**Background**
An integrator equips e-commerce warehouses with fleets of order-picking equipment and its own control software. It needs a warehouse picking mobile robot: a driverless cart that drives to a rack, shows the picker what to take and carries the tote away. Its technicians look after the fleets on site.

**Goals**
- Carry 100 kg in one 600 × 400 mm tote, placed lengthwise anywhere on a deck no higher than 400 mm.
- Drive at 1.4 m/s. Laden, pull away at 0.5 m/s² up a 3 % ramp, and climb an 8 mm sill from rest.
- Turn end for end in an aisle 1.1 m wide.
- Laden and at full speed, stop within 1.5 m of where a person is first detected, also down the ramp, at a tyre friction of 0.4.
- Work an 8 hour shift on one charge.
- Show the order to a standing picker, with the middle of the display 1.0 to 1.25 m above the floor.
- Let a technician change a worn tread without taking out its drive.
- Let one person push a flat robot out of the way.

**Constraints**
- 200 robots a year; a mid-priced product, in which uptime counts for more than the last saving.
- At most 700 mm wide, 1000 mm long and 1450 mm high; at most 90 kg empty.
- 24 V supply. ISO 3691-4 applies; a person lying on the floor must be detected.
- The existing dock gives 29 V and 25 A through two contacts 10 mm across, one 50 mm above the other, their middle 152 mm above the floor. The robot arrives up to 25 mm off to either side.
- Dry, level indoor floors with dust and scraps of film.
- The maker is a mid-sized machine builder with sheet metal, welding, machining and assembly shops, and regular suppliers of castings, forgings, mouldings, printed parts, gears, springs, rubber, coatings and circuit boards.

The designer's answer:

## What the floor asks of the wheels
I allow 80 kg for the robot, so 180 kg laden. Pulling away up the ramp takes 180 × 0.5 = 90 N, plus 53 N for the slope and 35 N for rolling at 0.02: 178 N, or 178 × 0.085 / 2 = 7.6 N·m at each 170 mm wheel. At a friction of 0.4 the driven tyres need some 450 N on the floor, empty or laden, on a floor that is never quite flat.

## Who carries the tote

| Layout | At the brief's limits | Result |
|---|---|---|
| Driven axle 275 mm ahead of the middle | Rear corner 726 mm from the axle: a 1.45 m turning circle | Too wide for the aisle |
| Axle in the middle, drives fixed, each caster on a 19.5 N/mm spring | A tote 85 mm behind the axle pitches the body 0.8° and moves the top camera 16 mm | Camera and display nod with every tote |
| Axle in the middle, four casters fixed, drives sprung | Far corner 477 mm away: a 0.95 m circle; the deck stands on the casters | Chosen |

The casters are 390 mm apart across and 565 mm along. A tote against the mast has its middle within 3 mm of midway between them. At the deck's rear edge it brings the rear pair's load to about 740 N; on an even floor, 70 mm off to one side adds at most 981 × 70 / 390 = 176 N to one caster. That makes 546 N, or some 580 N with the casters swung forward, against a rating of 785 N. On an uneven floor one rear caster can bear the whole pair's 740 N, or some 840 N with ballast: missed, so stronger casters must go in.

## Keeping grip without carrying load
Each drive sits on an 8 mm steel beam that swings about a pivot 195 mm behind the axle and 50 mm above the floor. A coil spring 120 mm from the pivot, compressed 17 mm at 19.5 N/mm, presses with 330 N. With the drive's own 67 N, the tyre gets (330 × 120 + 67 × 195) / 195 = 270 N.

Pulling lifts the tyre a little, and braking presses it down:
- pull: 2 × 0.4 × 270 / (1 + 0.4 × 50/195) = 196 N, against 178 N needed;
- braking: 2 × 0.4 × 270 / (1 − 0.4 × 50/195) = 241 N.

The low pivot keeps that difference small. The swing is 3°, or 10 mm at the tyre, each way, between a rubber buffer and a rebound pad.

## Twenty to one inside the wheel
A gearless motor is the alternative. Torque grows with motor volume, so 7.6 N·m takes 8.4 times the 0.98 kg of active parts in a 0.9 N·m motor: about 8 kg a wheel, more than my whole geared drive.

I take the small motor and two gear stages on a standing carrier: 12 teeth drive two wheels of 48, whose 15-tooth pinions drive a ring of 75. That is 4 × 5 = 20. The wheel gets 0.9 × 20 × 0.95 = 17 N·m rated and 51 N·m peak, and 1.4 m/s asks 157 rpm of the wheel and about 3,150 rpm of the motor.

Two thin 80 × 100 × 10 bearings carry the wheel, with the tyre's middle between them, so the gears carry no wheel load. At full rise a tyre bears 346 N, so a side scrub at a friction of 0.8 is 277 N. It puts 277 × 85 / 18 = 1.3 kN on each bearing, and the wheel's load adds up to 0.25 kN, well within their rating. A spring-applied brake of 1 N·m holds 20 N·m at the wheel; braking at a friction of 0.4 needs 10.

## A tunnel between floor and electrics
A steel channel covers both drives and joins the front and rear floor plates. It keeps film and dust off the electrics, and leaves 17 mm over the tyre, or 7 mm at full rise. Film can still wind round the casters' axles, which need guards. The battery stands behind it against the mast's weight, the electronics tray lies on top, and the computer stands upright in the nose. Drive cables bow freely in the tunnel and leave by two grommets, the motors' ahead of the axle, the encoders' and brakes' behind it.

The deck rests on cross tubes of 25 × 25 × 2 mm. Even 1000 N on the middle of one 480 mm tube gives 1000 × 480 / 4 = 120 N·m and just under 100 MPa, against 235 MPa yield.

## Seeing people, and stopping
A bought safety scanner looks out through a slot 171 mm above the floor, low enough for a person lying down. A depth camera above it watches for pallets and forks under that plane. The scanner sees ahead and to both sides only, so reversing is held to 0.3 m/s. That can still crush someone lying behind, so a second safety scanner must watch the tail from under the contact block, which bars the view higher up. It costs money and room there, and needs a field that leaves out the dock when the robot backs in to charge. In a turn on the spot the corners also swing 477 − 300 = 177 mm past the flanks, partly unseen; fields and turning speed must be worked out for that. A safety edge runs round the nose. Encoder and Hall sensors give two speed channels for each wheel.

## Two hundred a year
This volume pays for one simple tyre mould, not for large tools for covers.

| Pieces | Material | Process, and what it asks |
|---|---|---|
| Frame, rocker beams | Steel S235 | Laser, bend, saw, weld; tabs in slots locate the lugs, and bores that must line up are cut after welding |
| Covers, deck, mast | Aluminium 5052 | Laser, bend or roll; exposed edges broken |
| Spindle, hub, rim, motor housing | Aluminium 6061 | Turned; the paired seats of hub and housing cut in one chucking |
| Shafts and planet wheels | Steel 16MnCr5 | Hobbed, case hardened, seats ground |
| Ring gear | Steel 42CrMo4 | Turned, broached |
| Tyre | Polyurethane (TPU) | Moulded onto a grooved rim, 7 mm thick |
| Screen frame, head | PA12 | Sintered; no tools for four shapes |
| Contact block | Acetal | Milled; brass sleeves carry clamping and current |

Motors, brakes, encoders, bearings, casters, battery, amplifiers, safety devices and display are bought, so the integrator can get spares.

## Building it and reaching it again
The frame is welded, drilled and coated, then gets its casters. Each drive is built on the bench, with a setting bar holding both planets in step until the motor is in. It goes in from below, a sleeve and bolt pushed in from outside form its pivot, and the rebound screw draws the spring to its preload. Tray, battery, mast, computer, nose, tail and flanks follow, and the deck comes last. The deck's slot is open to the front, so it slides back from the standing mast.

For a new tread, one flank comes off, with two screws of its own and three of the deck's, that side is jacked up, six screws are undone, and rim and tyre slide out.

## Check against the brief

| Target | Verdict |
|---|---|
| 100 kg, 600 × 400 tote, deck under 400 mm | Met: the deck lies at 345 mm, 540 mm wide and 675 mm long behind the mast. On an uneven floor the load is missed until stronger casters are in. A keyboard kept on it for set-up would be in the tote's way, so set-up is done on the touch panel |
| 1.4 m/s | Met by calculation: 3,150 rpm, against 300 × 60 / (2π × 0.9) = 3,180 rpm at the motor's rated torque; to be tested |
| 0.5 m/s² up 3 % | Not yet shown on an even ramp with fresh treads: 196 N against 178 N, or against 190 × (0.5 + 0.05 × 9.81) = 188 N once ballast and rear scanner fill up the 90 kg; a dip or tread wear of more than 1 mm then uses that up. Missed with both tyres 10 mm low: 139 N, about 0.2 m/s². Softer springs with more preload must leave each tyre at least 1.1 × 188 × (1 + 0.4 × 60/195) / 0.8 = 290 N there, a tenth of it for the guessed rolling, which also mends the stop below but takes room, and a jack to fit them. To be tested |
| 8 mm sill from rest, laden | Missed: 1 to 2 mm by estimate; more takes a run-up. No caster that fits cures this. Question to the buyer: may the sills get 3 % ramps, 8 / 0.03 = 267 mm long? |
| 1.1 m aisle | Met: 0.95 m circle |
| Stop in 1.5 m | Met on an even floor: a controlled stop at 1.2 m/s² takes 0.82 m, response 0.17 m, bumper and tolerance 0.16 m, in all 1.15 m. Down the ramp the grip leaves 1.04 m/s², or 0.97 m/s² at 190 kg: about 1.3 m. Missed down the ramp with both tyres 10 mm low: 1.7 m, or 1.8 m at 190 kg. To be tested |
| 8 h shift | Met by budget: 8 × (150 + 6) W = 1248 Wh of 1536 Wh, with 6 W for the rear scanner. The battery must be replaced before it falls below 1248 / 1536 = 81 % of its capacity |
| Display at 1.0 to 1.25 m | Met: 1.11 m |
| Tread changed with drive in place | Met |
| Flat robot pushed away | Not yet shown for one person, and possible only with a portable pack in the service socket, which powers the brake release. A 24 V pack comes with every fleet; the isolator is turned off first, so that the flat battery can't draw on it. One hand must hold the release button in, 300 mm above the floor, while pushing against 190 × 9.81 × 0.02 = 37 N and the drives' drag. To be tried; if it can't be done, a release on a lead must be added |
| 700 × 1000 × 1450 mm | Met: 620 × 881 × 1292 mm |
| 90 kg empty | Estimated at 70 to 80 kg without the ballast, the rear scanner and the other changes named here, for which together 90 − 80 = 10 kg is left; to be weighed |
| Dock | Met: plates 100 mm wide, with 62 mm free between screw heads against 2 × 25 + 10 = 60 mm, 50 mm apart, middle at 152 mm |
| ISO 3691-4 | Scan plane under 200 mm; missed in reverse, where nobody is detected, and in turns on the spot, which are partly unseen; the whole to be tested |
| Mid price | Not costed |

Weak spots, neither of which I accept:
- Empty, the springs bear two thirds of the weight, so about 115 × 565 / 1114 = 58 N on the display lifts the rear casters, and a hard stop makes the robot nod. Someone leaning on it could tip the robot over, so ballast must go low in the tail, and it costs pull. How much has to be worked out with the new springs, which let the casters lift sooner, and tested, above all to the side: there (80 × 9.81 − 2 × 270) / 2 × 390 / 1114 = 43 N lifts two casters, and ballast helps least.
- The breakers lie under the deck, which has no hatch: 14 screws to reach them. That costs uptime, so a hatch must be added.

Open points, not yet in the model that follows:
- Release waits for the springs, the rear scanner, the fields and speed for turning, the ballast, the casters with their guards, and the hatch.
- The sills wait for the buyer's answer, and release waits with them.

design.py (build123d, millimetres) builds the pieces and their assembly, and ends with product, the parts list, where each made piece names the folder of its shop programs. Its other words: bodies: what moves as one, the first standing still; joins: how the copies of a body hold; joints: a tree, each at 0 in the pose drawn; stops: copies that meet at the end of a range; couples: gears, screws, belts and cables; rolls: how it runs on the floor; springs: their two ends; cables: drawn only; order: each copy with the way it comes from, and how far; show: about six seconds of the product at work; along: threaded on before the wire is fixed; carries: the load of its use; yearly: how many are made in a year; spec: the ratings, loads, sizes and flows of such a product; drives: what moves each axis; tools: tool points with their payload. Part 1 of 4:

FILE: design.py
"""Warehouse picking robot: two geared hub drives, each on a sprung rocker, four casters on the frame, a load deck and a screen mast.
x is the robot's right, y points to the mast end, z is up; the origin lies on the floor under the drive axle."""
import math
from functools import cache
from itertools import accumulate

from build123d import *


# ------------------------------------------------------------------ covers and deck
HALF, REAR, SEAM, FLANK_END, NOSE = 300, -415, -307, 185, 415
SKIRT, SHELL_TOP, SKIN, GAP = 71, 341, 2, 1
CORNER_R, EDGE_R, RIM_T, RIM_W = 90, 5, 6, 62
EDGE_BREAK = 0.4  # at 45 degrees, on the cut edges that a hand meets; small pieces are tumbled instead
RETURN_IN, RETURN_RELIEF = 291, 3  # the rounded front edge of a flank, which closes the step to the nose
SEAM_NOTCH = (5, 18)  # at the foot of the seam between flank and rear cover
FLANGE_IN, EAR_IN, EAR_W = 244, 215, 30  # top flange of a flank, under the deck
DECK_T, DECK_HALF, DECK_REAR, DECK_R, DECK_INSET = 4, 270, -385, 60, 10
DECK_TOP = SHELL_TOP + DECK_T
RIM_THREADS = [(s * 136, DECK_REAR + 11) for s in (1, -1)]  # two screws tie the deck's rear edge to the rim
NOSE_HALF, NOSE_CUT, NOSE_SIDE_R, NOSE_FRONT_R = 290, 140, 40, 60
LEDGE_Z, BRIM_Z, RECESS_START, RECESS_DEPTH, RECESS_Y = 240, 322, 27, 40, 358
COVER_SCREW_Z, END_SCREW_X, FLANK_SCREW_Y, COVER_HOLE = 85, 90, (-292, 168), 5.5
BUMPER_T, BUMPER_H, BUMPER_START = 20, 35, 200
NOSE_SCREW_Z, SCAN_SLOT, SCAN_SLOT_START = 121, 30, 108  # the nose's screws lie above the safety edge, and the scanner's slot above them
LIGHT_Z, LIGHT_R, LIGHT_W, LIGHT_Y, LIGHT_END = 266, 42, 16, -103, 137
LIGHT_STUD_Y = [-172 + 109 * k for k in range(4)]
DIFFUSER_T, LIGHT_SPACER, LIGHT_BOARD, LIGHT_BOARD_HOLE, LIGHT_PLUG = 4, 12, (345, 104), 3.7, (-176, 30)

# ------------------------------------------------------------------ rear face
BLOCK, BLOCK_Z, BLOCK_R, BLOCK_EDGE, BLOCK_RECESS = (144, 110, 20), 152, 9, 2, (122, 92, 3)
PLATE, PLATE_PITCH, PLATE_SCREW_X, PLATE_SEAT = (100, 32, 5), 50, 38, 14
BLOCK_SCREWS, BLOCK_THREAD, BLOCK_WINDOW, PLATE_PLAY, SLEEVE_D, SLEEVE_HOLE = (126, 84), 12, (104, 76), 0.4, 9, 9.3
OVAL, OVAL_X, OVAL_Z = (50, 25), 153, 150
OVAL_FLANGE, OVAL_FLANGE_R, OVAL_PROUD, OVAL_STUD_X, STUD_HOLE, WINDOW_PLAY = (84, 35, 2.5), 6, 1.5, 34, 6.5, 0.6
BUTTON_X, STOP_Z, BUTTON_PITCH, PANEL_HOLE = 144, 279, 47, 22.3  # IEC 60947-5-1 panel hole
CAMERA_Z, LENS_D, CAMERA_SCREW_X = 301, 14, 21
FRONT_STOP_Z, FRONT_STOP_ALONG = 300, 122
SERVICE_Z, SERVICE_X, ISOLATOR_ALONG = 281, -108, 64  # charging socket and battery isolator, to either side of the brake release in the left of the recess
ISOLATOR_FLANGE, ISOLATOR_BODY, ISOLATOR_SCREWS, ISOLATOR_HOLE = (52, 52, 4), (40, 34), 40, 41
ISOLATOR_TERMINALS = {"battery": (0, 11), "load": (0, -11), "auxiliary": (12, 0)}
PLUG_WAY, DEPTH_LEAD_D = 20, 4  # either plug of the depth camera's lead passes the wall, a USB-A of 16 x 8 too

# ------------------------------------------------------------------ frame
TUBE, TUBE_WALL, TUBE_R = 25, 2, 3
BASE_Z, BASE_T, LIP_Z, LIP_R, LIP_HALF, NOSE_EAR = 100, 4, 73, 4, 120, (40, 133)
BASE_TOP, FRAME_TOP = BASE_Z + BASE_T, SHELL_TOP - SKIN
RAIL_X, CROSS_Y, SILL_Y, SILL_L = 252.5, (-293.5, -35.5, 222.5), 172.5, 570
POST_Y = (CROSS_Y[0], -120, CROSS_Y[2])
POST_L, CROSS_L, RAIL_L = FRAME_TOP - TUBE - BASE_TOP, 2 * RAIL_X - TUBE, CROSS_Y[2] - CROSS_Y[0] + TUBE
TAB_T, TAB_Y, NOSE_TAB_X, RIM_TAB_L = 5, (-260, -65, 130), 190, 65
FLANK_TABS = [(s * (RAIL_X - TUBE), y) for s in (1, -1) for y in TAB_Y]
RIM_TABS = [(s * RAIL_X, CROSS_Y[0] - TUBE) for s in (1, -1)]
NOSE_TABS = [(s * NOSE_TAB_X, CROSS_Y[2] + TUBE) for s in (1, -1)]
TUNNEL_Y, TUNNEL_TOP, TUNNEL_END, TUNNEL_LAND, CABLE_WAY, CABLE_WAY_Y = 96, 189, HALF - SKIN - GAP, 4, 50, 58  # the tunnel over both drives, open toward the flanks
WEB_X, WEB_T, WEB_R = 150, 3, 62
CASTER_X, CASTER_Y, CASTER_HOLES, CASTER_D, CASTER_TRAIL = 195, (-290, 275), (52, 72), 75, 26
CASTERS = [(s * CASTER_X, y) for y in CASTER_Y for s in (1, -1)]
FLOOR_LIGHT, FLOOR_LIGHT_SCREW, BUMPER_WAY, LEAD_HOLE_D, DOWEL_HOLE = (252, -342), 17, (184, 339), 10, 6.4

# ------------------------------------------------------------------ mast, screen and head
MAST_W, MAST_T, MAST_REAR, MAST_TOP, MAST_CREASES, MAST_BEND = 105, 3, 290, 1168, (795, 945), 4
MAST_FRONT = [(353, FRAME_TOP), (353, 490), (339, 610), (339, 1000), (392, 1125), (392, MAST_TOP)]
FOOT_T, FOOT_HALF, FOOT_Y, FOOT_WAY = 8, 86, (255, 382), (40, 36, 320)
FOOT_BOLT_X, FOOT_BOLT_Y, FOOT_DOWEL_Y, FOOT_SCREW_Y = 72, (270, 367), 303, 336
SEAT_T, MAST_POST = 8, (55, 338)
SEAT_Z = FRAME_TOP - FOOT_T - SEAT_T
CAP_T, CAP_Y = 8, (354, 394)
SCREEN_Y, SCREEN_Z, SCREEN_LEAN = 290, 1114, 23
BEZEL_W, BEZEL_UP, BEZEL_DOWN, BEZEL_LIP, BEZEL_DEPTH, PRINT_WALL = 252, 80, -84, 2, 29, 2.5
WINDOW, PANEL, VESA = (222, 138), (228, 146, 22), 75  # VESA MIS-D 75
CHIN_DOWN, CHIN_CUT, CHIN_SLOPE = -146, 24, 22
BEZEL_BOSSES, CHIN_BOSSES = [(x, y) for x in (-120, 120) for y in (-60, 60)], [(-95, -102), (95, -102)]
BACK_T, SCREEN_SEAT, SCREEN_WAY = 3, (152, -124, 70, 6), 36
SCREEN_BOLTS = [(x, y) for x in (-66, 66) for y in (-98, 45)]
HEAD_Y, HEAD_Z, HEAD_SEAM, HEAD_H = 370, 1212, 36, 78
HEAD_SECTIONS = [(100, 78), (109, 87), (112, 90)]  # foot of the cone, its top, the cap
NECK_D, NECK_BORE, NECK_SPIGOT, NECK_FLANGE, NECK_PCD = 20, 11, 16, (42, 5), 32
HEAD_SCREW_X, HEAD_EYE_Z, HEAD_WALL_Y, HEAD_FLOOR, HEAD_SKIN = 36, 55, 25, 5, 3

# ------------------------------------------------------------------ wheel drive, along its axle (z points outward)
TYRE_D, TYRE_W, TYRE_R, TRACK, WHEEL_MID = 170, 50, 2.5, 480, 22
AXLE_Z, DRIVE_X = TYRE_D / 2, TRACK / 2 - WHEEL_MID
WHEEL_IN, WHEEL_OUT = WHEEL_MID - TYRE_W / 2, WHEEL_MID + TYRE_W / 2
MODULE, SUN, PLANET, PINION, RING, SHIFT, BACKLASH = 0.8, 12, 48, 15, 75, 0.3, 0.06
PLANET_X = MODULE * (SUN + PLANET) / 2
SLIP, BEARING_FIT = 0.04, 0.01  # the clearance of a pilot or a bonded seat; a ground journal's interference (m5)
HUB_BEARING, PLANET_BEARING, MOTOR_BEARING, SEAL = (80, 100, 10), (10, 26, 8), (12, 28, 8), (85, 100, 9)
HUB_SEAT, SPINDLE_SEAT = HUB_BEARING[1] - 0.03, HUB_BEARING[0] - 0.02  # N7 and g6: the ring that turns is pressed, the ring that stands slides; both are clamped endwise, and can't creep when warm
PLANET_SEAT, MOTOR_SEAT = PLANET_BEARING[1] + BEARING_FIT, MOTOR_BEARING[1] + BEARING_FIT  # H7
HUB_BEARING_Z, MOTOR_BEARING_Z, NIP = (4, 22), (-41, -101), 0.4  # spindle and hub end short by NIP, so that retainer and cap clamp even the narrowest bearings
STACK_END = HUB_BEARING_Z[1] + HUB_BEARING[2]
SPINDLE_IN, SPINDLE_END, CASE_FACE, CASE_FLOOR, CASE_W, PILOT_D = -37, STACK_END - NIP, -31, -16, 42, 100
PLANET_BEARING_Z, CAP_FACE = (-13, SPINDLE_END - PLANET_BEARING[2]), 50
PLANET_FLOAT = 0.4  # the seats are deeper than the planets' bearings reach, which so stay free even with the retainer drawn down onto the spindle
PLANET_SEAT_Z = PLANET_BEARING_Z[0] - PLANET_FLOAT
FLANGE_D, FLANGE_Z, FLANGE_PCD = 128, (-19, -9), 116
RETAINER_T, RETAINER_PCD, PLANET_WAY = 4, 66, 22
MOTOR_SCREW_Z, MOTOR_SCREW_BORE, MOTOR_THREAD, UNDERCUT_R = -12, 8, 7.2, 0.5
HUB_D, HUB_IN, HUB_END, HUB_FLANGE_D, HUB_FLANGE_Z, HUB_LIP_D = 122, -7, CAP_FACE - NIP, 142, 3, 94
RIM_D, RIM_BORE, RIM_WEB_Z, RIM_PCD = 156, 148, 23, 132  # the tread is no thicker than a moulded wall may be
RIM_GROOVE, RIM_GROOVE_Z = (2.5, 1.5), (6, 20)
RING_D, RING_Z, RING_PCD, CAP_END, CAP_PCD, CAP_RELIEF = 82, (37, 52), 72.5, 57, 110, 90
WHEEL_Z, PINION_END, KEY, KEY_Z, TIMING_NOTCH = (-26, -18), 51, (3, 3, 10), -19, (2, 3, 1)  # the notch: width, length, and its floor from the axis
MOTOR_D, SPIGOT_D, MOTOR_FLOOR, MOTOR_END, MOTOR_PCD = 90, 94, -41, -97, 62
STATOR, STATOR_Z, COIL_END, ROTOR_BORE = (76, 42, 32), -51, 6, 15
FIN_Z, FIN_PITCH, FINS, FIN_GROOVE, FIN_ROOT = -44, 4, 9, 2, 84
SHIELD_Z, TAIL_PCD, TAIL_D, TAIL_BORE, TAIL_END, TAIL_FLANGE, TAIL_FLOOR = -105, 83, 75, 70, -165, 4, 6
BRAKE, BRAKE_PCD, BRAKE_SHAFT, BRAKE_FLAT, ENCODER, ENCODER_SHAFT, SHAFT_END = (56, 24), 49, 10, 4, (30, 13, 38), 8, -140
ENCODER_FLAT = 3.3  # from the axis
SHIELD_SPIGOT, BRAKE_SPIGOT, ENCODER_PILOT, LEAD_WAY, HALL_WAY = 4, 2, (18, 1.5), (0, 31.5), (-29, -12)
GLANDS, GLAND_PITCH = {"motor": (20, (-4, 17)), "encoder": (12, (-20, -10)), "brake": (12, (14, -16))}, 1.5
ORING_CORD, ORING_GROOVE, ORING_DEPTH, CAP_ORING_Z, MOTOR_ORING_Z = 2, 2.65, 1.5, 45, -34

# ------------------------------------------------------------------ rockers
# The body and its load stand on the four casters. Each drive swings on a rocker, and a coil spring presses its tyre down with 270 N, wherever the load lies:
# 330 N of the spring at 120 from the pivot, and the drive's own 67 N at 195. The pivot lies low and far back, so that braking changes this little.
PIVOT_Y, PIVOT_Z, SWING = -195, 50, 3  # the swing lets a tyre stand 10 above or below the casters' plane
CARRIER_T, CARRIER_R, EYE_R, BEAM_TOP = 8, 67, 22, 86
BUSH, BUSH_FLANGE, BOSS_D, BOSS_COLLAR, BOSS_L = (16, 18, 17), (24, 1), 28, 32, 60
PIVOT_PLAY, PIVOT_FLOAT, PIVOT_HOLE, LUG_T, LUG_W, LUG_R = 0.06, 0.3, 10.2, 8, 52, 20
JOURNAL_L, SLEEVE_HEAD, FORK_ROOM = BOSS_L + 2 * BUSH_FLANGE[1] + PIVOT_FLOAT, (22, 14), 4  # the fork is wider than the rocker by FORK_ROOM, and may come out of the weld 2 off
LUG_Z = (-JOURNAL_L / 2 - LUG_T, JOURNAL_L / 2 + FORK_ROOM)  # inner and outer lug, outward from the rocker's middle
TENON_W, TENON_PLAY = 16, 0.2  # lugs and spring seats are located by a tab in a slot
SPRING_X, SPRING_Y, SPRING_D, SPRING_WIRE, SPRING_COILS, SPRING_FREE = 172, -75, 27, 4, 11, 117  # 19.5 N/mm
SPRING_SEAT, SPRING_SEAT_Z, SPRING_POCKET, ROD_WAY = (34, 8), 62, (SPRING_D + 0.6, 3), 17
SPRING_CUP, CUP_SPIGOT, ROD_D, ROD_THREAD = (28, 20), (SPRING_D - 2 * SPRING_WIRE - 0.4, 10), 12, 20
REBOUND, REBOUND_GAP, REBOUND_WASHER = (30, 5), 7, (6.4, 30, 1.5)
ROOF_Z, SPRING_Z, ROD_Z = TUNNEL_TOP - SKIN, SPRING_SEAT_Z + SPRING_SEAT[1] - SPRING_POCKET[1], SPRING_SEAT_Z - REBOUND_GAP - REBOUND[1]
SPRING_L, ROD_L = ROOF_Z - SPRING_CUP[1] - SPRING_Z, ROOF_Z - SPRING_CUP[1] - CUP_SPIGOT[1] - ROD_Z
BUFFER, BUFFER_STUD = (20, 25), 10

# ------------------------------------------------------------------ electrics
BATTERY, BATTERY_Y, STRAP_Y, STRAP_W, STRAP_SCREW_X, PAD_T, PAD_SQUEEZE = (260, 170, 205), -192, 45, 30, 143, 5, 1.5
STRAP_END, BATTERY_HANDLE = STRAP_SCREW_X + 7, (120, 22, 24)
COMPUTER, COMPUTER_Y, COMPUTER_Z, COMPUTER_SCREWS, STAND_T, STAND_FOOT, STAND_SCREW = (180, 130, 56), 264, 179, (200, 96), 3, 28, (95, 245)
PILLAR_H, TRAY_HALF, TRAY_Y, CLINCH_HOLE = 95, 222, (-98, 214), 5.4
DRIVE_LEADS = [{"motor": (-10, 66, 9.5), "encoder": (12, -57, 5), "brake": (15, -66, 4)},
               {"motor": (10, 66, 9.5), "encoder": (-12, -66, 5), "brake": (-15, -50, 4)}]  # right and left: where each passes the tunnel's roof, and its diameter
GROMMET_T, CONVERTER_LEAD_D = 5, 6.3  # the 12 V leads are 2 x 1.5 mm2
MAST_LEADS = {"supply": (-6, CONVERTER_LEAD_D), "picture": (6, 5), "camera": (15, 3.2), "antenna": (-15, 2)}  # where each passes the mast's seat, and its diameter
TRAY_Z = BASE_TOP + PILLAR_H
TRAY_TOP = TRAY_Z + SKIN
PILLARS, TRAY_SPACERS = ([(x, y) for x in (-205, 205)] for y in (206, -78))
AMPLIFIER, AMPLIFIER_AT, AMPLIFIER_SCREWS = (124, 80, 42), (100, -28), (112, 66)
BOARD, BOARD_T, BOARD_R, BOARD_HOLE, BOARD_AT, BOARD_SCREWS, STANDOFF_H = (120, 70), 1.6, 3, 3.2, (92, 60), (110, 60), 10
DIN_Y, DIN_L, DIN_SCREW_X = 152, 432, (-170, 0, 170)  # EN 60715 top-hat rail 35 x 7.5
CONTACTOR, BREAKER = (36, 84, 52, 68, 3), (18, 84, 52, 76, 2)  # width, length, shoulder, height, terminals on each shoulder
DEVICES = {"converter": (32, 100, 80, 100, 2), "safety": (90, 98, 70, 92, 8), "brakes": (27, 84, 52, 68, 3), "minus": (30, 70, 44, 50, 3), "plus": (20, 70, 44, 50, 2), "drive 2": CONTACTOR, "drive 1": CONTACTOR,
           "main": BREAKER, "control": BREAKER, "charge breaker": BREAKER, "diodes": (32, 98, 70, 92, 2), "charge": CONTACTOR, "tap fuse": (10, 76, 44, 60, 1)}
DEVICE_GAP, AMPLIFIER_PLUG, STO_PLUG_Y, BATTERY_SOCKET, COMPUTER_SOCKETS = 2, (41, 17), 31, (85, 182), (10, 16, 22)
FUSE_PLUGS = {"supply": (-36, 24), "key": (36, 24), "release": (38, 15), "converter": (-36, -24), "controller": (-12, -24), "safety": (12, -24), "scanner": (36, -24)}
CONTROL_PLUGS = {"left flank": (-43, -27), "left floor": (-32, -27), "left range": (-20, -27), "battery": (-7, -27), "drives": (7, -27), "right range": (21, -27), "right floor": (33, -27),
                 "right flank": (44, -27), "computer": (-38, 27), "safety": (-12, 27), "charge": (14, 27), "supply": (40, 27)}
SCANNER, SCANNER_Y, SCANNER_HOLES, SCANNER_SOCKETS, SCAN_H = (80, 80, 95), 371, (56, 48), (18, -32), 67
SCAN_Z = BASE_TOP + SCAN_H  # under the 200 of a person lying down (ISO 3691-4)
DEPTH_CAMERA, DEPTH_Z, DEPTH_SCREW_X = (90, 25, 25), LEDGE_Z + 26, 22.5
BRACKET_SCREWS, SPEAKER_AT, SPEAKER_SCREW_X = [(-22, 370), (22, 370)], (-115, 355), 31

CLEAR = {3: 3.4, 4: 4.5, 5: 5.5, 6: 6.6, 8: 9}
PITCH = {3: 0.5, 4: 0.7, 5: 0.8, 6: 1, 8: 1.25}
UP, DOWN = (Align.CENTER, Align.CENTER, Align.MIN), (Align.CENTER, Align.CENTER, Align.MAX)
CUT = Mode.SUBTRACT


# ================================================================== sketches and features that many pieces use
def circle_of(d, count, start=0):
    return [(d / 2 * math.cos(a := math.radians(start + 360 * k / count)), d / 2 * math.sin(a)) for k in range(count)]


def corners_of(w, h, x=0, y=0):
    return [(x + a * w / 2, y + b * h / 2) for a in (-1, 1) for b in (-1, 1)]


def both_sides(half):
    """The right half of an outline, and its mirror image."""
    return [*half, *[(-p[0], *p[1:]) for p in reversed(half)]]


def outline(corners):
    """A polygon; a corner (x, y, r) is rounded."""
    with BuildSketch() as sketch:
        turn = sum(a[0] * b[1] - a[1] * b[0] for a, b in zip(corners, [*corners[1:], corners[0]]))
        Polygon(*[c[:2] for c in corners][::1 if turn > 0 else -1], align=None)
        for x, y, r in (c for c in corners if len(c) == 3 and c[2]):
            fillet(sketch.vertices().sort_by_distance((x, y, 0))[0], r)
    return sketch.sketch


def beside(path, by):
    """The path moved to its left; its radii keep their centres."""
    ways = [(Vector(b[:2]) - Vector(a[:2])).normalized() for a, b in zip(path, path[1:])]
    moved = []
    for corner, a, b in zip(path, [ways[0], *ways], [*ways, ways[-1]]):
        p = Vector(corner[:2]) + Vector(-a.Y - b.Y, a.X + b.X) * (by / (1 + a.dot(b)))
        moved.append((p.X, p.Y, *[r - by * math.copysign(1, a.cross(b).Z) for r in corner[2:]]))
    return moved


def bent(path, t):
    """The section of a bent sheet that lies to the left of the path."""
    return outline([*path, *reversed(beside(path, t))])


def chamfered(corners):
    """A turned section's corners (diameter, z) or (diameter, z, chamfer), as points (radius, z)."""
    points, result = [Vector(c[0] / 2, c[1]) for c in corners], []
    for k, (corner, p) in enumerate(zip(corners, points)):
        ends = [p + (q - p).normalized() * corner[2] for q in (points[k - 1], points[(k + 1) % len(points)])] if len(corner) == 3 else [p]
        result += [(e.X, e.Y) for e in ends]
    return result


def turn(corners):
    revolve(Plane.XZ * outline(chamfered(corners)), Axis.Z)


def face_up(z):
    return Plane.XY.offset(z)


def face_down(z):
    """A face that looks down; its y is the piece's -y."""
    return Plane((0, 0, z), (1, 0, 0), (0, 0, -1))


def holes(plane, points, d, depth):
    with Locations(plane), Locations(*points):
        Cylinder(d / 2, depth, align=DOWN, mode=CUT)


def tapped(plane, points, d, depth):
    """Blind threads, with their core drilled three pitches deeper."""
    holes(plane, points, d, depth)
    holes(plane, points, round(d - PITCH[d], 1), depth + 3 * PITCH[d])


def countersunk(plane, points, d, depth):
    """For ISO 10642 heads."""
    holes(plane, points, CLEAR[d], depth)
    with Locations(plane), Locations(*points):
        Cone(d / 2, 1.12 * d, 0.62 * d, align=DOWN, mode=CUT)


def rounds(plane, points, d, height, mode=Mode.ADD):
    with Locations(plane), Locations(*points):
        Cylinder(d / 2, height, align=UP, mode=mode)


def block(size, at=(0, 0, 0), r=0, mode=Mode.ADD):
    """A box that stands on a point, its upright edges rounded."""
    extrude(Pos(*at) * outline([(a * size[0] / 2, b * size[1] / 2, r) for a, b in ((-1, -1), (1, -1), (1, 1), (-1, 1))]), size[2], dir=(0, 0, 1), mode=mode)


def oval(size, at=(0, 0, 0), mode=Mode.ADD):
    with BuildSketch() as sketch:
        SlotOverall(*size[:2])
    extrude(Pos(*at) * sketch.sketch, size[2], dir=(0, 0, 1), mode=mode)


def flank_points(teeth, shift, root, tip, thicker):
    """One involute flank from root to tip, as (radius, angle from the tooth's middle)."""
    pressure, pitch = math.radians(20), MODULE * teeth / 2
    base, involute = pitch * math.cos(pressure), lambda a: math.tan(a) - a
    half = (MODULE * (math.pi / 2 + 2 * shift * math.tan(pressure)) + thicker) / (2 * pitch) + involute(pressure)
    first = max(root, base)
    return [(r, half - involute(math.acos(base / r))) for r in (first + (tip - first) * f for f in (0, 0.15, 0.4, 0.7, 1))]


def tooth_radii(teeth, shift, inner=False):
    pitch = MODULE * (teeth / 2 + shift)
    return (pitch - MODULE, pitch + 1.25 * MODULE) if inner else (pitch - 1.25 * MODULE, pitch + MODULE)


def gear(teeth, shift, inner=False):
    """An involute gear with a tooth on +x; inner: the room inside a ring gear."""
    root, tip = tooth_radii(teeth, shift, inner)
    flank, step = flank_points(teeth, shift, root, tip, BACKLASH if inner else -BACKLASH), 2 * math.pi / teeth
    at = lambda r, a: (r * math.cos(a), r * math.sin(a))
    (first, foot), crest, edges = flank[0], flank[-1][1], []
    for middle in (k * step for k in range(teeth)):
        for way in (-1, 1):
            edges.append(Edge.make_spline([Vector(at(r, middle + way * a)) for r, a in flank]))
            if first > root:
                edges.append(Edge.make_line(at(root, middle + way * foot), at(first, middle + way * foot)))
        edges.append(Edge.make_three_point_arc(at(tip, middle - crest), at(tip, middle), at(tip, middle + crest)))
        edges.append(Edge.make_three_point_arc(at(root, middle + foot), at(root, middle + step / 2), at(root, middle + step - foot)))
    return Face(Wire(edges))


def cut_teeth(teeth, shift, z0, z1):
    spaces = Face(Wire.make_circle(tooth_radii(teeth, shift)[1] + 0.2)) - gear(teeth, shift)
    extrude(Pos(0, 0, z0) * spaces, z1 - z0, dir=(0, 0, 1), mode=CUT)


NOSE_PATH = [(NOSE_HALF, FLANK_END + GAP), (NOSE_HALF, NOSE - NOSE_CUT, NOSE_SIDE_R), (NOSE_HALF - NOSE_CUT, NOSE, NOSE_FRONT_R)]
REAR_FACE = Plane((0, REAR, 0), (1, 0, 0), (0, -1, 0))
FRONT_FACE = Plane((0, NOSE, 0), (-1, 0, 0), (0, 1, 0))
FLANK_FACES = [Plane((s * HALF, 0, 0), (0, 1, 0), (1, 0, 0)) if s > 0 else Plane((-HALF, 0, 0), (0, -1, 0), (-1, 0, 0)) for s in (1, -1)]
REAR_SCREWS, NOSE_SCREWS = ([(s * END_SCREW_X, z) for s in (1, -1)] for z in (COVER_SCREW_Z, NOSE_SCREW_Z))
FLANK_SCREWS = [[(s * y, COVER_SCREW_Z) for y in FLANK_SCREW_Y] for s in (1, -1)]
REAR_BOLTS, FRONT_BOLTS = ([p for c in pair for p in corners_of(*CASTER_HOLES, *c)] for pair in (CASTERS[:2], CASTERS[2:]))
FLOOR_LIGHTS = [(s * FLOOR_LIGHT[0], FLOOR_LIGHT[1]) for s in (1, -1)]
FLOOR_LIGHT_SCREWS = [(x, y + s * FLOOR_LIGHT_SCREW) for x, y in FLOOR_LIGHTS for s in (1, -1)]
STRAP_SCREWS = corners_of(2 * STRAP_SCREW_X, 2 * STRAP_Y, 0, BATTERY_Y)
STAND_SCREWS = [(s * STAND_SCREW[0], STAND_SCREW[1]) for s in (1, -1)]
SPEAKER_SCREWS = [(SPEAKER_AT[0] + s * SPEAKER_SCREW_X, SPEAKER_AT[1]) for s in (1, -1)]
SOUND_HOLES, SOUND_HOLE_D = [(SPEAKER_AT[0] + x, SPEAKER_AT[1] + y) for x, y in [(0, 0), *circle_of(26, 6)]], 8
SCANNER_SCREWS = corners_of(*SCANNER_HOLES, 0, SCANNER_Y)
BASE_THREADS, REAR_THREADS = {3: SPEAKER_SCREWS, 4: STAND_SCREWS + PILLARS}, {3: FLOOR_LIGHT_SCREWS, 4: STRAP_SCREWS}
BASE_LIPS = [(FRONT_FACE, NOSE_SCREWS), *[(face, points[1:]) for face, points in zip(FLANK_FACES, FLANK_SCREWS)]]
REAR_LIPS = [(REAR_FACE, REAR_SCREWS), *[(face, points[:1]) for face, points in zip(FLANK_FACES, FLANK_SCREWS)]]
LIP_BACK = SKIN + LIP_R + BASE_T  # from a cover's outside to where a lip's bend begins
BAY_Y, PLATE_HALF = TUNNEL_Y - TUNNEL_LAND, HALF - LIP_BACK
ROOF_BUFFERS, SPRINGS = [(s * CASTER_X, 0) for s in (1, -1)], [(s * SPRING_X, SPRING_Y) for s in (1, -1)]
LUG_SLOTS = [(s * (CASTER_X + z + LUG_T / 2), PIVOT_Y) for s in (1, -1) for z in LUG_Z]
CABLE_WAYS = [(0, s * CABLE_WAY_Y) for s in (1, -1)]  # power ahead of the axle, signals behind it


def lip(out):
    return bent([(out - SKIN, LIP_Z), (out - SKIN, BASE_TOP, LIP_R + BASE_T), (out - LIP_BACK - 1, BASE_TOP)], BASE_T)


def side_lips(start, end):
    for way in (1, -1):
        extrude(Plane((0, start, 0), (way, 0, 0), (0, -way, 0)) * lip(HALF), end - start, dir=(0, 1, 0))


def plate_threads(threads, lips):
    for d, points in threads.items():
        holes(face_up(BASE_TOP), points, d, BASE_T)
    for face, points in lips:
        holes(face, points, 4, SKIN + BASE_T)


@cache
def make_base_plate():
    """The floor ahead of the drives; two ears stand up for the nose's screws."""
    nose, top = beside(both_sides(NOSE_PATH), LIP_BACK), face_up(BASE_TOP)
    ear = bent([(NOSE - LIP_BACK - 1, BASE_Z), (NOSE - SKIN, BASE_Z, LIP_R + BASE_T), (NOSE - SKIN, NOSE_EAR[1])], BASE_T)
    with BuildPart() as plate:
        extrude(face_up(BASE_Z) * outline(both_sides([(PLATE_HALF, BAY_Y, 3), (PLATE_HALF, FLANK_END, 3), (nose[0][0], FLANK_END, 3), nose[1], nose[2]])), BASE_T)
        side_lips(TUNNEL_Y + 6, FLANK_END - 6)
        for x, _ in NOSE_SCREWS:
            extrude(Plane.YZ.offset(x) * ear, NOSE_EAR[0] / 2, both=True)
        holes(top, FRONT_BOLTS, CLEAR[8], BASE_T)
        holes(top, SCANNER_SCREWS, CLEAR[5], BASE_T)
        holes(top, [BUMPER_WAY], LEAD_HOLE_D, BASE_T)
        holes(top, SOUND_HOLES, SOUND_HOLE_D, BASE_T)
        plate_threads(BASE_THREADS, BASE_LIPS)
    return plate.part


@cache
def make_rear_plate():
    """The floor behind the drives, with the rear casters' holes and a slot for each lug of the rockers."""
    with BuildPart() as plate:
        extrude(face_up(BASE_Z) * outline(both_sides([(PLATE_HALF, REAR + LIP_BACK, CORNER_R - LIP_BACK), (PLATE_HALF, -BAY_Y, 3)])), BASE_T)
        side_lips(SEAM + 4, -TUNNEL_Y - 6)
        extrude(Plane((-LIP_HALF, 0, 0), (0, -1, 0), (-1, 0, 0)) * lip(-REAR), 2 * LIP_HALF, dir=(1, 0, 0))
        for x, y in LUG_SLOTS:
            block((LUG_T + TENON_PLAY, TENON_W + TENON_PLAY, BASE_T), (x, y, BASE_Z), mode=CUT)
        holes(face_up(BASE_TOP), REAR_BOLTS, CLEAR[8], BASE_T)
        holes(face_up(BASE_TOP), FLOOR_LIGHTS, LEAD_HOLE_D, BASE_T)
        plate_threads(REAR_THREADS, REAR_LIPS)
    return plate.part


def arch(half, top):
    """The section of a sheet that stands on the floor plates with both its legs; half is half its width inside."""
    return bent(both_sides([(half + SKIN, BASE_TOP), (half + SKIN, top, 2 * SKIN)]), SKIN)


def make_tunnel():
    """Joins the two floor plates, and shuts tyres and motors off from the electrics. With a flank off, a wheel slides out of its end."""
    with BuildPart() as tunnel:
        extrude(Plane.YZ * arch(TUNNEL_Y, TUNNEL_TOP), TUNNEL_END, both=True)
        holes(face_up(TUNNEL_TOP), CABLE_WAYS, CABLE_WAY, SKIN)
        holes(face_up(TUNNEL_TOP), ROOF_BUFFERS + SPRINGS, CLEAR[6], SKIN)
        holes(face_up(TUNNEL_TOP), TRAY_SPACERS, 4, SKIN)
    return tunnel.part


def make_tunnel_web():
    """Bridges a motor, and carries the floor's pull and push across the tunnel."""
    corner = 2 * SKIN
    with BuildPart() as web:
        extrude(outline(both_sides([(TUNNEL_Y, BASE_TOP), (TUNNEL_Y, ROOF_Z - corner), (TUNNEL_Y - corner, ROOF_Z)])), WEB_T)
        holes(face_up(WEB_T), [(0, AXLE_Z)], 2 * WEB_R, WEB_T)
    return web.part


def square_tube(length):
    with BuildPart() as tube:
        block((TUBE, TUBE, length), (0, 0, -length / 2), TUBE_R)
        block((TUBE - 2 * TUBE_WALL, TUBE - 2 * TUBE_WALL, length), (0, 0, -length / 2), TUBE_R - TUBE_WALL, CUT)
    return tube.part


def make_sill():
    return square_tube(SILL_L)


def make_post():
    return square_tube(POST_L)


def make_rail():
    return square_tube(RAIL_L)


def make_cross_tube():
    return square_tube(CROSS_L)


def make_mast_post():
    return square_tube(SEAT_Z - BASE_TOP)


def make_deck_tab():
    with BuildPart() as tab:
        block((TUBE, TUBE, TAB_T), (0, 0, -TAB_T), 2)
        holes(Plane.XY, [(0, 0)], 5, TAB_T)
    return tab.part


def make_rim_tab():
    """Lies along the rear cross tube, and reaches out past the rail's end."""
    with BuildPart() as tab:
        block((RIM_TAB_L, TUBE, TAB_T), ((TUBE - RIM_TAB_L) / 2, 0, -TAB_T), 2)
        holes(Plane.XY, [(0, 0)], 5, TAB_T)
    return tab.part


def lug_outline():
    rise = BASE_Z - PIVOT_Z
    return outline(both_sides([(LUG_R, -LUG_R, LUG_R - 4), (LUG_W / 2, rise), (TENON_W / 2, rise), (TENON_W / 2, rise + BASE_T)]))


def make_pivot_lug():
    """The inner lug, to which the bolt clamps the sleeve."""
    with BuildPart() as lug:
        extrude(lug_outline(), LUG_T)
        holes(face_up(LUG_T), [(0, 0)], PIVOT_HOLE, LUG_T)
    return lug.part


def make_outer_lug():
    """The sleeve's head slides in its bore, so the fork's width is no fit."""
    with BuildPart() as lug:
        extrude(lug_outline(), LUG_T)
        holes(face_up(LUG_T), [(0, 0)], SLEEVE_HEAD[0], LUG_T)
        with Locations(face_up(LUG_T)):
            Cone(SLEEVE_HEAD[0] / 2, SLEEVE_HEAD[0] / 2 + 0.5, 0.5, align=DOWN, mode=CUT)
    return lug.part


FOOT_BOLTS = [(s * FOOT_BOLT_X, y) for s in (1, -1) for y in FOOT_BOLT_Y]
MAST_DOWELS = [(s * FOOT_BOLT_X, FOOT_DOWEL_Y) for s in (1, -1)]
MAST_SCREWS = [(s * FOOT_BOLT_X, FOOT_SCREW_Y) for s in (1, -1)]


def make_mast_seat():
    with BuildPart() as seat:
        extrude(outline(both_sides([(FOOT_HALF, CROSS_Y[2] + TUBE / 2), (FOOT_HALF, FOOT_Y[1], 8)])), SEAT_T)
        block((*FOOT_WAY[:2], SEAT_T), (0, FOOT_WAY[2], 0), 8, CUT)
        holes(face_up(SEAT_T), FOOT_BOLTS, 8, SEAT_T)
        holes(face_up(SEAT_T), MAST_DOWELS, 6, SEAT_T)
        holes(face_up(SEAT_T), MAST_SCREWS, 6, SEAT_T)
    return seat.part


def make_mast_grommet():
    """Grips the mast's four cables, each laid in by a slit, and keeps them off the seat's edge."""
    with BuildPart() as grommet:
        block((FOOT_WAY[0] + 0.6, FOOT_WAY[1] + 0.6, GROMMET_T), r=8.3)
        for x, d in MAST_LEADS.values():
            rounds(Plane.XY, [(x, 0)], d, GROMMET_T, CUT)
            block((0.8, FOOT_WAY[1], GROMMET_T), (x, -FOOT_WAY[1] / 2, 0), mode=CUT)
    return grommet.part


PLANETS = [(PLANET_X, 0), (-PLANET_X, 0)]
MOTOR_SCREWS = [p for a in (60, 120) for p in circle_of(MOTOR_PCD, 2, a)]
RETAINER_SCREWS = [p for a in (35, 145) for p in circle_of(RETAINER_PCD, 2, a)]
FLANGE_SCREWS, RIM_SCREWS, CAP_SCREWS, RING_SCREWS = circle_of(FLANGE_PCD, 6), circle_of(RIM_PCD, 6, 30), circle_of(CAP_PCD, 6), circle_of(RING_PCD, 6, 30)
TAIL_SCREWS, BRAKE_SCREWS, ENCODER_SCREWS = circle_of(TAIL_PCD, 4, 45), circle_of(BRAKE_PCD, 3), circle_of(ENCODER[2], 2, 90)
flipped = lambda points: [(x, -y) for x, y in points]

SPINDLE_SECTION = [(0, CASE_FACE), (SPIGOT_D, CASE_FACE), (SPIGOT_D, SPINDLE_IN, 0.8), (PILOT_D, SPINDLE_IN, 0.8), (PILOT_D, FLANGE_Z[0]), (FLANGE_D, FLANGE_Z[0], 0.5),
                   (FLANGE_D, FLANGE_Z[1], 0.5), (SEAL[0], FLANGE_Z[1]), (SEAL[0], HUB_BEARING_Z[0], 0.8), (SPINDLE_SEAT, HUB_BEARING_Z[0]),
                   (SPINDLE_SEAT, SPINDLE_END, 0.8), (0, SPINDLE_END)]


@cache
def make_spindle():
    """Carries the wheel on its outside and both planet shafts within: the standing carrier of the gear."""
    with BuildPart() as spindle:
        turn(SPINDLE_SECTION)
        oval((2 * PLANET_X + CASE_W, CASE_W, CASE_FLOOR - CASE_FACE), (0, 0, CASE_FACE), CUT)
        holes(face_up(SPINDLE_END), PLANETS, PLANET_WAY, SPINDLE_END - CASE_FLOOR)
        holes(face_up(SPINDLE_END), PLANETS, PLANET_SEAT, SPINDLE_END - PLANET_SEAT_Z)
        with Locations(face_up(SPINDLE_END)), Locations(*PLANETS):
            Cone(PLANET_SEAT / 2, PLANET_SEAT / 2 + 0.4, 0.4, align=DOWN, mode=CUT)
        tapped(face_up(SPINDLE_END), RETAINER_SCREWS, 4, 10)
        holes(face_up(SPINDLE_END), MOTOR_SCREWS, MOTOR_SCREW_BORE, SPINDLE_END - MOTOR_SCREW_Z)
        holes(face_up(MOTOR_SCREW_Z), MOTOR_SCREWS, CLEAR[4], MOTOR_SCREW_Z - CASE_FACE)
        holes(face_up(FLANGE_Z[1]), FLANGE_SCREWS, 6, FLANGE_Z[1] - FLANGE_Z[0])
    return spindle.part


def make_retainer():
    """Clamps the hub bearings' inner rings, and shuts the planets' bearings in; the motor's screws are reached through it."""
    top = face_up(STACK_END + RETAINER_T)
    with BuildPart() as retainer:
        rounds(face_up(STACK_END), [(0, 0)], SEAL[0], RETAINER_T)
        holes(top, PLANETS, PLANET_WAY, RETAINER_T)
        holes(top, MOTOR_SCREWS, MOTOR_SCREW_BORE, RETAINER_T)
        countersunk(top, RETAINER_SCREWS, 4, RETAINER_T)
    return retainer.part


HUB_SECTION = [(SEAL[1], HUB_IN, 0.8), (HUB_FLANGE_D, HUB_IN, 0.5), (HUB_FLANGE_D, HUB_FLANGE_Z, 0.5), (HUB_D - SLIP, HUB_FLANGE_Z), (HUB_D - SLIP, HUB_END, 0.8),
               (HUB_SEAT, HUB_END, 1), (HUB_SEAT, HUB_BEARING_Z[0]), (HUB_LIP_D, HUB_BEARING_Z[0]), (HUB_LIP_D, HUB_IN + SEAL[2]), (SEAL[1], HUB_IN + SEAL[2])]


def make_hub():
    with BuildPart() as hub:
        turn(HUB_SECTION)
        holes(face_up(HUB_FLANGE_Z), RIM_SCREWS, 5, HUB_FLANGE_Z - HUB_IN)
        tapped(face_up(HUB_END), CAP_SCREWS, 4, 11)
    return hub.part


def sleeve_section(bore, d, length, edge=0.3):
    return [(bore, 0, edge), (d, 0, edge), (d, length, edge), (bore, length, edge)]


HUB_SPACING = HUB_BEARING_Z[1] - HUB_BEARING_Z[0] - HUB_BEARING[2]
HUB_SPACER_SECTION = sleeve_section(HUB_LIP_D, HUB_BEARING[1] - 0.15, HUB_SPACING)
SPINDLE_SPACER_SECTION = sleeve_section(HUB_BEARING[0] + 0.15, SEAL[0], HUB_SPACING)
PLANET_SPACER_SECTION = sleeve_section(PLANET_BEARING[0] + 0.2, 14, PLANET_BEARING_Z[1] - PLANET_BEARING_Z[0] - PLANET_BEARING[2])


def make_hub_spacer():
    with BuildPart() as spacer:
        turn(HUB_SPACER_SECTION)
    return spacer.part


def make_spindle_spacer():
    with BuildPart() as spacer:
        turn(SPINDLE_SPACER_SECTION)
    return spacer.part


def make_planet_spacer():
    with BuildPart() as spacer:
        turn(PLANET_SPACER_SECTION)
    return spacer.part


def oring_groove(d, z):
    with BuildSketch(Plane.XZ) as groove:
        with Locations((d / 2, z)):
            Rectangle(2 * ORING_DEPTH, ORING_GROOVE)
    revolve(groove.sketch, Axis.Z, mode=CUT)


CAP_SECTION = [(0, RING_Z[1]), (RING_D, RING_Z[1]), (RING_D, RING_Z[0], 0.5), (CAP_RELIEF, RING_Z[0]), (CAP_RELIEF, STACK_END, 0.5), (HUB_SEAT - SLIP, STACK_END, 0.8),
               (HUB_SEAT - SLIP, CAP_FACE), (HUB_D - 0.5, CAP_FACE, 0.3), (HUB_D - 0.5, CAP_END, 0.5), (0, CAP_END)]


def make_hub_cap():
    with BuildPart() as cap:
        turn(CAP_SECTION)
        oring_groove(HUB_BEARING[1], CAP_ORING_Z)
        countersunk(face_up(CAP_END), CAP_SCREWS, 4, CAP_END - CAP_FACE)
        countersunk(face_up(CAP_END), RING_SCREWS, 4, CAP_END - RING_Z[1])
    return cap.part


RING_SECTION = [(2 * tooth_radii(RING, SHIFT, True)[0] - 0.3, RING_Z[0]), (RING_D - SLIP, RING_Z[0], 0.5), (RING_D - SLIP, RING_Z[1], 0.8), (2 * tooth_radii(RING, SHIFT, True)[0] - 0.3, RING_Z[1])]


@cache
def make_ring_gear():
    with BuildPart() as ring:
        turn(RING_SECTION)
        extrude(face_up(RING_Z[0]) * gear(RING, SHIFT, inner=True), RING_Z[1] - RING_Z[0], dir=(0, 0, 1), mode=CUT)
        tapped(face_up(RING_Z[1]), RING_SCREWS, 4, 9)
    return ring.part


RIM_SECTION = [(RIM_BORE, WHEEL_IN, 0.5), (RIM_D, WHEEL_IN), (RIM_D, WHEEL_OUT), (RIM_BORE, WHEEL_OUT, 0.5), (RIM_BORE, RIM_WEB_Z), (HUB_D, RIM_WEB_Z, 0.5),
               (HUB_D, HUB_FLANGE_Z, 0.8), (RIM_BORE, HUB_FLANGE_Z)]


def tyre_keys(mode):
    """Two grooves key the tyre against side scrub; the bond to the blasted and primed bed carries the torque."""
    with BuildSketch(Plane.XZ) as grooves:
        with Locations(*[(RIM_D / 2, z) for z in RIM_GROOVE_Z]):
            Rectangle(2 * RIM_GROOVE[1], RIM_GROOVE[0])
    revolve(grooves.sketch, Axis.Z, mode=mode)


@cache
def make_rim():
    with BuildPart() as rim:
        turn(RIM_SECTION)
        tyre_keys(CUT)
        holes(face_up(RIM_WEB_Z), RIM_SCREWS, CLEAR[5], RIM_WEB_Z - HUB_FLANGE_Z)
    return rim.part


def make_tyre():
    with BuildPart() as tyre:
        revolve(Plane.XZ * outline([(RIM_D / 2, WHEEL_IN), (TYRE_D / 2, WHEEL_IN, TYRE_R), (TYRE_D / 2, WHEEL_OUT, TYRE_R), (RIM_D / 2, WHEEL_OUT)]), Axis.Z)
        tyre_keys(Mode.ADD)
    return tyre.part


PLANET_JOURNAL, PLANET_SHAFT_END = PLANET_BEARING[0] + BEARING_FIT, WHEEL_Z[0] + 0.6
PINION_D, SUN_D, PLANET_D = (2 * tooth_radii(*g)[1] for g in ((PINION, SHIFT), (SUN, SHIFT), (PLANET, -SHIFT)))
PLANET_SHAFT_SECTION = [(0, PLANET_SHAFT_END), (PLANET_JOURNAL, PLANET_SHAFT_END, 0.5), (PLANET_JOURNAL, SPINDLE_END), (PINION_D, SPINDLE_END), (PINION_D, PINION_END, 0.5), (0, PINION_END)]
KEY_SEAT = PLANET_BEARING[0] / 2 - 1.8  # DIN 6885 for a shaft of 10


@cache
def make_planet_shaft():
    """The timing notch lies in line with the keyseat. A setting bar in both notches holds the planets in step while the sun goes in."""
    width, length, floor = TIMING_NOTCH
    with BuildPart() as shaft:
        turn(PLANET_SHAFT_SECTION)
        cut_teeth(PINION, SHIFT, SPINDLE_END, PINION_END)
        with BuildSketch(Plane((KEY_SEAT, 0, KEY_Z), (0, 0, 1), (1, 0, 0))):
            SlotOverall(KEY[2], KEY[0])
        extrude(amount=KEY[1], mode=CUT)
        with BuildSketch(Plane((floor, 0, PINION_END), (0, 0, 1), (1, 0, 0))):
            SlotOverall(2 * length, width)
        extrude(amount=PINION_D / 2, mode=CUT)
        tapped(face_down(PLANET_SHAFT_END), [(0, 0)], 4, 9)
    return shaft.part


PLANET_WHEEL_SECTION = [(PLANET_JOURNAL + 0.02, WHEEL_Z[0], 0.3), (PLANET_D, WHEEL_Z[0]), (PLANET_D, WHEEL_Z[1]), (19, WHEEL_Z[1], 0.8), (19, PLANET_BEARING_Z[0] - 1),
                        (15, PLANET_BEARING_Z[0] - 1), (15, PLANET_BEARING_Z[0]), (PLANET_JOURNAL + 0.02, PLANET_BEARING_Z[0], 0.3)]
KEYWAY_TO = KEY_SEAT + KEY[1] + 0.2


@cache
def make_planet_wheel():
    """A tooth lies in line with the keyway, as on the pinion, so that both planets mesh at once."""
    with BuildPart() as wheel:
        turn(PLANET_WHEEL_SECTION)
        cut_teeth(PLANET, -SHIFT, *WHEEL_Z)
        block((KEYWAY_TO, KEY[0], PLANET_BEARING_Z[0] - WHEEL_Z[0]), (KEYWAY_TO / 2, 0, WHEEL_Z[0]), mode=CUT)
    return wheel.part


SUN_Z, SUN_NECK, MOTOR_JOURNAL = (WHEEL_Z[0] - 0.5, WHEEL_Z[1] + 0.5), 8, MOTOR_BEARING[0] + BEARING_FIT
BRAKE_END = SHIELD_Z - BRAKE[1]

MOTOR_SHAFT_SECTION = [(0, SHAFT_END), (ENCODER_SHAFT - SLIP, SHAFT_END, 0.5), (ENCODER_SHAFT - SLIP, BRAKE_END), (BRAKE_SHAFT - SLIP, BRAKE_END, 0.5), (BRAKE_SHAFT - SLIP, MOTOR_BEARING_Z[1] - 1),
                       (MOTOR_JOURNAL, MOTOR_BEARING_Z[1] - 1, 0.5), (MOTOR_JOURNAL, MOTOR_BEARING_Z[1] + MOTOR_BEARING[2]), (ROTOR_BORE - SLIP, MOTOR_BEARING_Z[1] + MOTOR_BEARING[2], 0.5),
                       (ROTOR_BORE - SLIP, STATOR_Z), (17, STATOR_Z), (17, MOTOR_FLOOR), (MOTOR_JOURNAL, MOTOR_FLOOR), (MOTOR_JOURNAL, MOTOR_FLOOR + MOTOR_BEARING[2], 0.2),
                       (SUN_NECK, MOTOR_FLOOR + MOTOR_BEARING[2]), (SUN_NECK, SUN_Z[0]), (SUN_D, SUN_Z[0]), (SUN_D, SUN_Z[1], 0.4), (0, SUN_Z[1])]
MOTOR_SEATS = [(ENCODER_SHAFT - SLIP, SHAFT_END, BRAKE_END), (BRAKE_SHAFT - SLIP, BRAKE_END, MOTOR_BEARING_Z[1] - 1), (MOTOR_JOURNAL, MOTOR_BEARING_Z[1] - 1, MOTOR_BEARING_Z[1] + MOTOR_BEARING[2]),
               (ROTOR_BORE - SLIP, MOTOR_BEARING_Z[1] + MOTOR_BEARING[2], STATOR_Z), (MOTOR_JOURNAL, MOTOR_FLOOR, MOTOR_FLOOR + MOTOR_BEARING[2])]  # ground


@cache
def make_motor_shaft():
    """Two flats on its tail drive the brake's disc and the encoder's."""
    with BuildPart() as shaft:
        turn(MOTOR_SHAFT_SECTION)
        with BuildSketch(Plane.XZ):  # a round undercut at the bearing's shoulder
            with Locations((MOTOR_JOURNAL / 2 + 1, MOTOR_FLOOR + UNDERCUT_R)):
                SlotOverall(2 + 2 * UNDERCUT_R, 2 * UNDERCUT_R)
        revolve(axis=Axis.Z, mode=CUT)
        cut_teeth(SUN, SHIFT, *SUN_Z)
        block((4, BRAKE_SHAFT, SHIELD_Z - BRAKE_END), (BRAKE_FLAT + 2, 0, BRAKE_END), mode=CUT)
        block((4, BRAKE_SHAFT, BRAKE_END - SHAFT_END), (ENCODER_FLAT + 2, 0, SHAFT_END), mode=CUT)
    return shaft.part


HOUSING_SECTION = [(PLANET_WAY, CASE_FACE, 0.3), (SPIGOT_D - SLIP, CASE_FACE, 0.5), (SPIGOT_D - SLIP, SPINDLE_IN - 1), (MOTOR_D, SPINDLE_IN - 1), (MOTOR_D, MOTOR_END, 0.5), (STATOR[0], MOTOR_END, 0.8),
                   (STATOR[0], STATOR_Z), (STATOR[0] - 3, STATOR_Z), (STATOR[0] - 3, MOTOR_FLOOR), (MOTOR_SEAT, MOTOR_FLOOR, 0.5), (MOTOR_SEAT, MOTOR_FLOOR + MOTOR_BEARING[2]),
                   (PLANET_WAY, MOTOR_FLOOR + MOTOR_BEARING[2])]
FIN_GROOVES = [FIN_Z - k * FIN_PITCH for k in range(FINS)]


def make_motor_housing():
    with BuildPart() as housing:
        turn(HOUSING_SECTION)
        oring_groove(SPIGOT_D, MOTOR_ORING_Z)
        with BuildSketch(Plane.XZ):
            with Locations(*[(MOTOR_D / 2, z) for z in FIN_GROOVES]):
                Rectangle(MOTOR_D - FIN_ROOT, FIN_GROOVE)
        revolve(axis=Axis.Z, mode=CUT)
        tapped(face_up(CASE_FACE), MOTOR_SCREWS, 4, MOTOR_THREAD)  # blind, so that the gear's grease stays out of the motor
        tapped(face_down(MOTOR_END), TAIL_SCREWS, 3, 10)
    return housing.part


WAVE_GAP = 1.5  # the rear bearing floats against its wave washer
SHIELD_SECTION = [(PLANET_WAY, SHIELD_Z, 0.3), (MOTOR_D, SHIELD_Z, 0.5), (MOTOR_D, MOTOR_END, 0.3), (STATOR[0] - SLIP, MOTOR_END), (STATOR[0] - SLIP, MOTOR_END + SHIELD_SPIGOT, 0.8),
                  (MOTOR_SEAT, MOTOR_END + SHIELD_SPIGOT, 0.5), (MOTOR_SEAT, MOTOR_BEARING_Z[1] - WAVE_GAP), (PLANET_WAY, MOTOR_BEARING_Z[1] - WAVE_GAP)]


def make_end_shield():
    """Its bore is cut with the bearing's seat, and centres the brake, which centres the encoder."""
    with BuildPart() as shield:
        turn(SHIELD_SECTION)
        holes(face_down(SHIELD_Z), TAIL_SCREWS, CLEAR[3], MOTOR_END - SHIELD_Z)
        holes(face_down(SHIELD_Z), BRAKE_SCREWS, 3, MOTOR_END + SHIELD_SPIGOT - SHIELD_Z)
        holes(face_down(SHIELD_Z), flipped([LEAD_WAY]), 8, MOTOR_END + SHIELD_SPIGOT - SHIELD_Z)
        holes(face_down(SHIELD_Z), flipped([HALL_WAY]), 4, MOTOR_END + SHIELD_SPIGOT - SHIELD_Z)
    return shield.part


TAIL_SECTION = [(0, TAIL_END), (TAIL_D, TAIL_END, 1), (TAIL_D, SHIELD_Z - TAIL_FLANGE), (MOTOR_D, SHIELD_Z - TAIL_FLANGE, 0.5), (MOTOR_D, SHIELD_Z, 0.3), (TAIL_BORE, SHIELD_Z, 0.5),
                (TAIL_BORE, TAIL_END + TAIL_FLOOR), (0, TAIL_END + TAIL_FLOOR)]


def make_tail_cover():
    with BuildPart() as cover:
        turn(TAIL_SECTION)
        holes(face_up(SHIELD_Z), TAIL_SCREWS, CLEAR[3], TAIL_FLANGE)
        for d, at in GLANDS.values():  # M20 x 1.5 and M12 x 1.5, EN 60423
            holes(face_up(TAIL_END + TAIL_FLOOR), [at], d, TAIL_FLOOR)
    return cover.part


CARRIER_SCREWS = [(x, AXLE_Z + y) for x, y in FLANGE_SCREWS]


def make_carrier():
    """The rocker's beam, the same on both sides: x runs along the robot, and y is the height."""
    tail = PIVOT_Y - EYE_R
    beam = [(0, AXLE_Z - CARRIER_R), (tail, PIVOT_Z - EYE_R, EYE_R - 4), (tail, PIVOT_Z + EYE_R, EYE_R - 4), (-BAY_Y + 6, BEAM_TOP, 20), (-CARRIER_R / 2, AXLE_Z + CARRIER_R - 14)]
    top = face_up(CARRIER_T / 2)
    with BuildPart() as carrier:
        with BuildSketch():
            add(outline([(0, AXLE_Z), *beam]))
            with Locations((0, AXLE_Z)):
                Circle(CARRIER_R)
            with Locations((SPRING_Y, SPRING_SEAT_Z + SPRING_SEAT[1] / 2)):
                Rectangle(TENON_W + TENON_PLAY, SPRING_SEAT[1] + TENON_PLAY, mode=CUT)
        extrude(amount=CARRIER_T / 2, both=True)
        holes(top, [(0, AXLE_Z)], PILOT_D + 0.6, CARRIER_T)
        holes(top, CARRIER_SCREWS, CLEAR[6], CARRIER_T)
        holes(top, [(PIVOT_Y, PIVOT_Z)], BOSS_D + 0.4, CARRIER_T)
    return carrier.part


def spring_seat_blank():
    (width, t), beam = SPRING_SEAT, CASTER_X - CARRIER_T / 2 - SPRING_X
    with BuildPart() as blank:
        extrude(outline(both_sides([(width / 2, -width / 2, 8), (width / 2, beam), (TENON_W / 2, beam), (TENON_W / 2, beam + CARRIER_T - 1)])), t)
        holes(face_up(t), [(0, 0)], ROD_WAY, t)
    return blank.part


def make_spring_seat():
    """Stands out from the beam's inner face, its tab along y; the spring stands in its pocket."""
    with BuildPart() as seat:
        add(spring_seat_blank())
        holes(face_up(SPRING_SEAT[1]), [(0, 0)], *SPRING_POCKET)
    return seat.part


def make_spring():
    return ring(SPRING_D - 2 * SPRING_WIRE, SPRING_D, SPRING_L)


CUP_END = SPRING_CUP[1] + CUP_SPIGOT[1]
SPRING_CUP_SECTION = [(CLEAR[6], 0, 0.5), (SPRING_CUP[0], 0, 0.5), (*SPRING_CUP, 0.5), (CUP_SPIGOT[0], SPRING_CUP[1]), (CUP_SPIGOT[0], CUP_END, 1), (CLEAR[6], CUP_END, 0.5)]
SPRING_ROD_SECTION = [(0, 0), (ROD_D, 0, 0.8), (ROD_D, ROD_L, 0.8), (0, ROD_L)]


def make_spring_cup():
    """Hangs under the tunnel's roof, and centres the spring's upper end."""
    with BuildPart() as cup:
        turn(SPRING_CUP_SECTION)
    return cup.part


def make_spring_rod():
    """Runs through the spring and its seat, and carries the rebound pad under them."""
    with BuildPart() as rod:
        turn(SPRING_ROD_SECTION)
        tapped(face_up(ROD_L), [(0, 0)], 6, ROD_THREAD)
        tapped(face_down(0), [(0, 0)], 6, ROD_THREAD)
    return rod.part


def make_rebound_pad():
    """Ends the rocker's fall, and keeps the spring under load when the robot is lifted."""
    return ring(ROD_D - 0.4, *REBOUND)


BOSS_SECTION = [(BUSH[1], -BOSS_L / 2, 0.8), (BOSS_D, -BOSS_L / 2, 0.8), (BOSS_D, CARRIER_T / 2), (BOSS_COLLAR, CARRIER_T / 2), (BOSS_COLLAR, BOSS_L / 2, 0.8), (BUSH[1], BOSS_L / 2, 0.8)]
SLEEVE_L = JOURNAL_L + SLEEVE_HEAD[1]
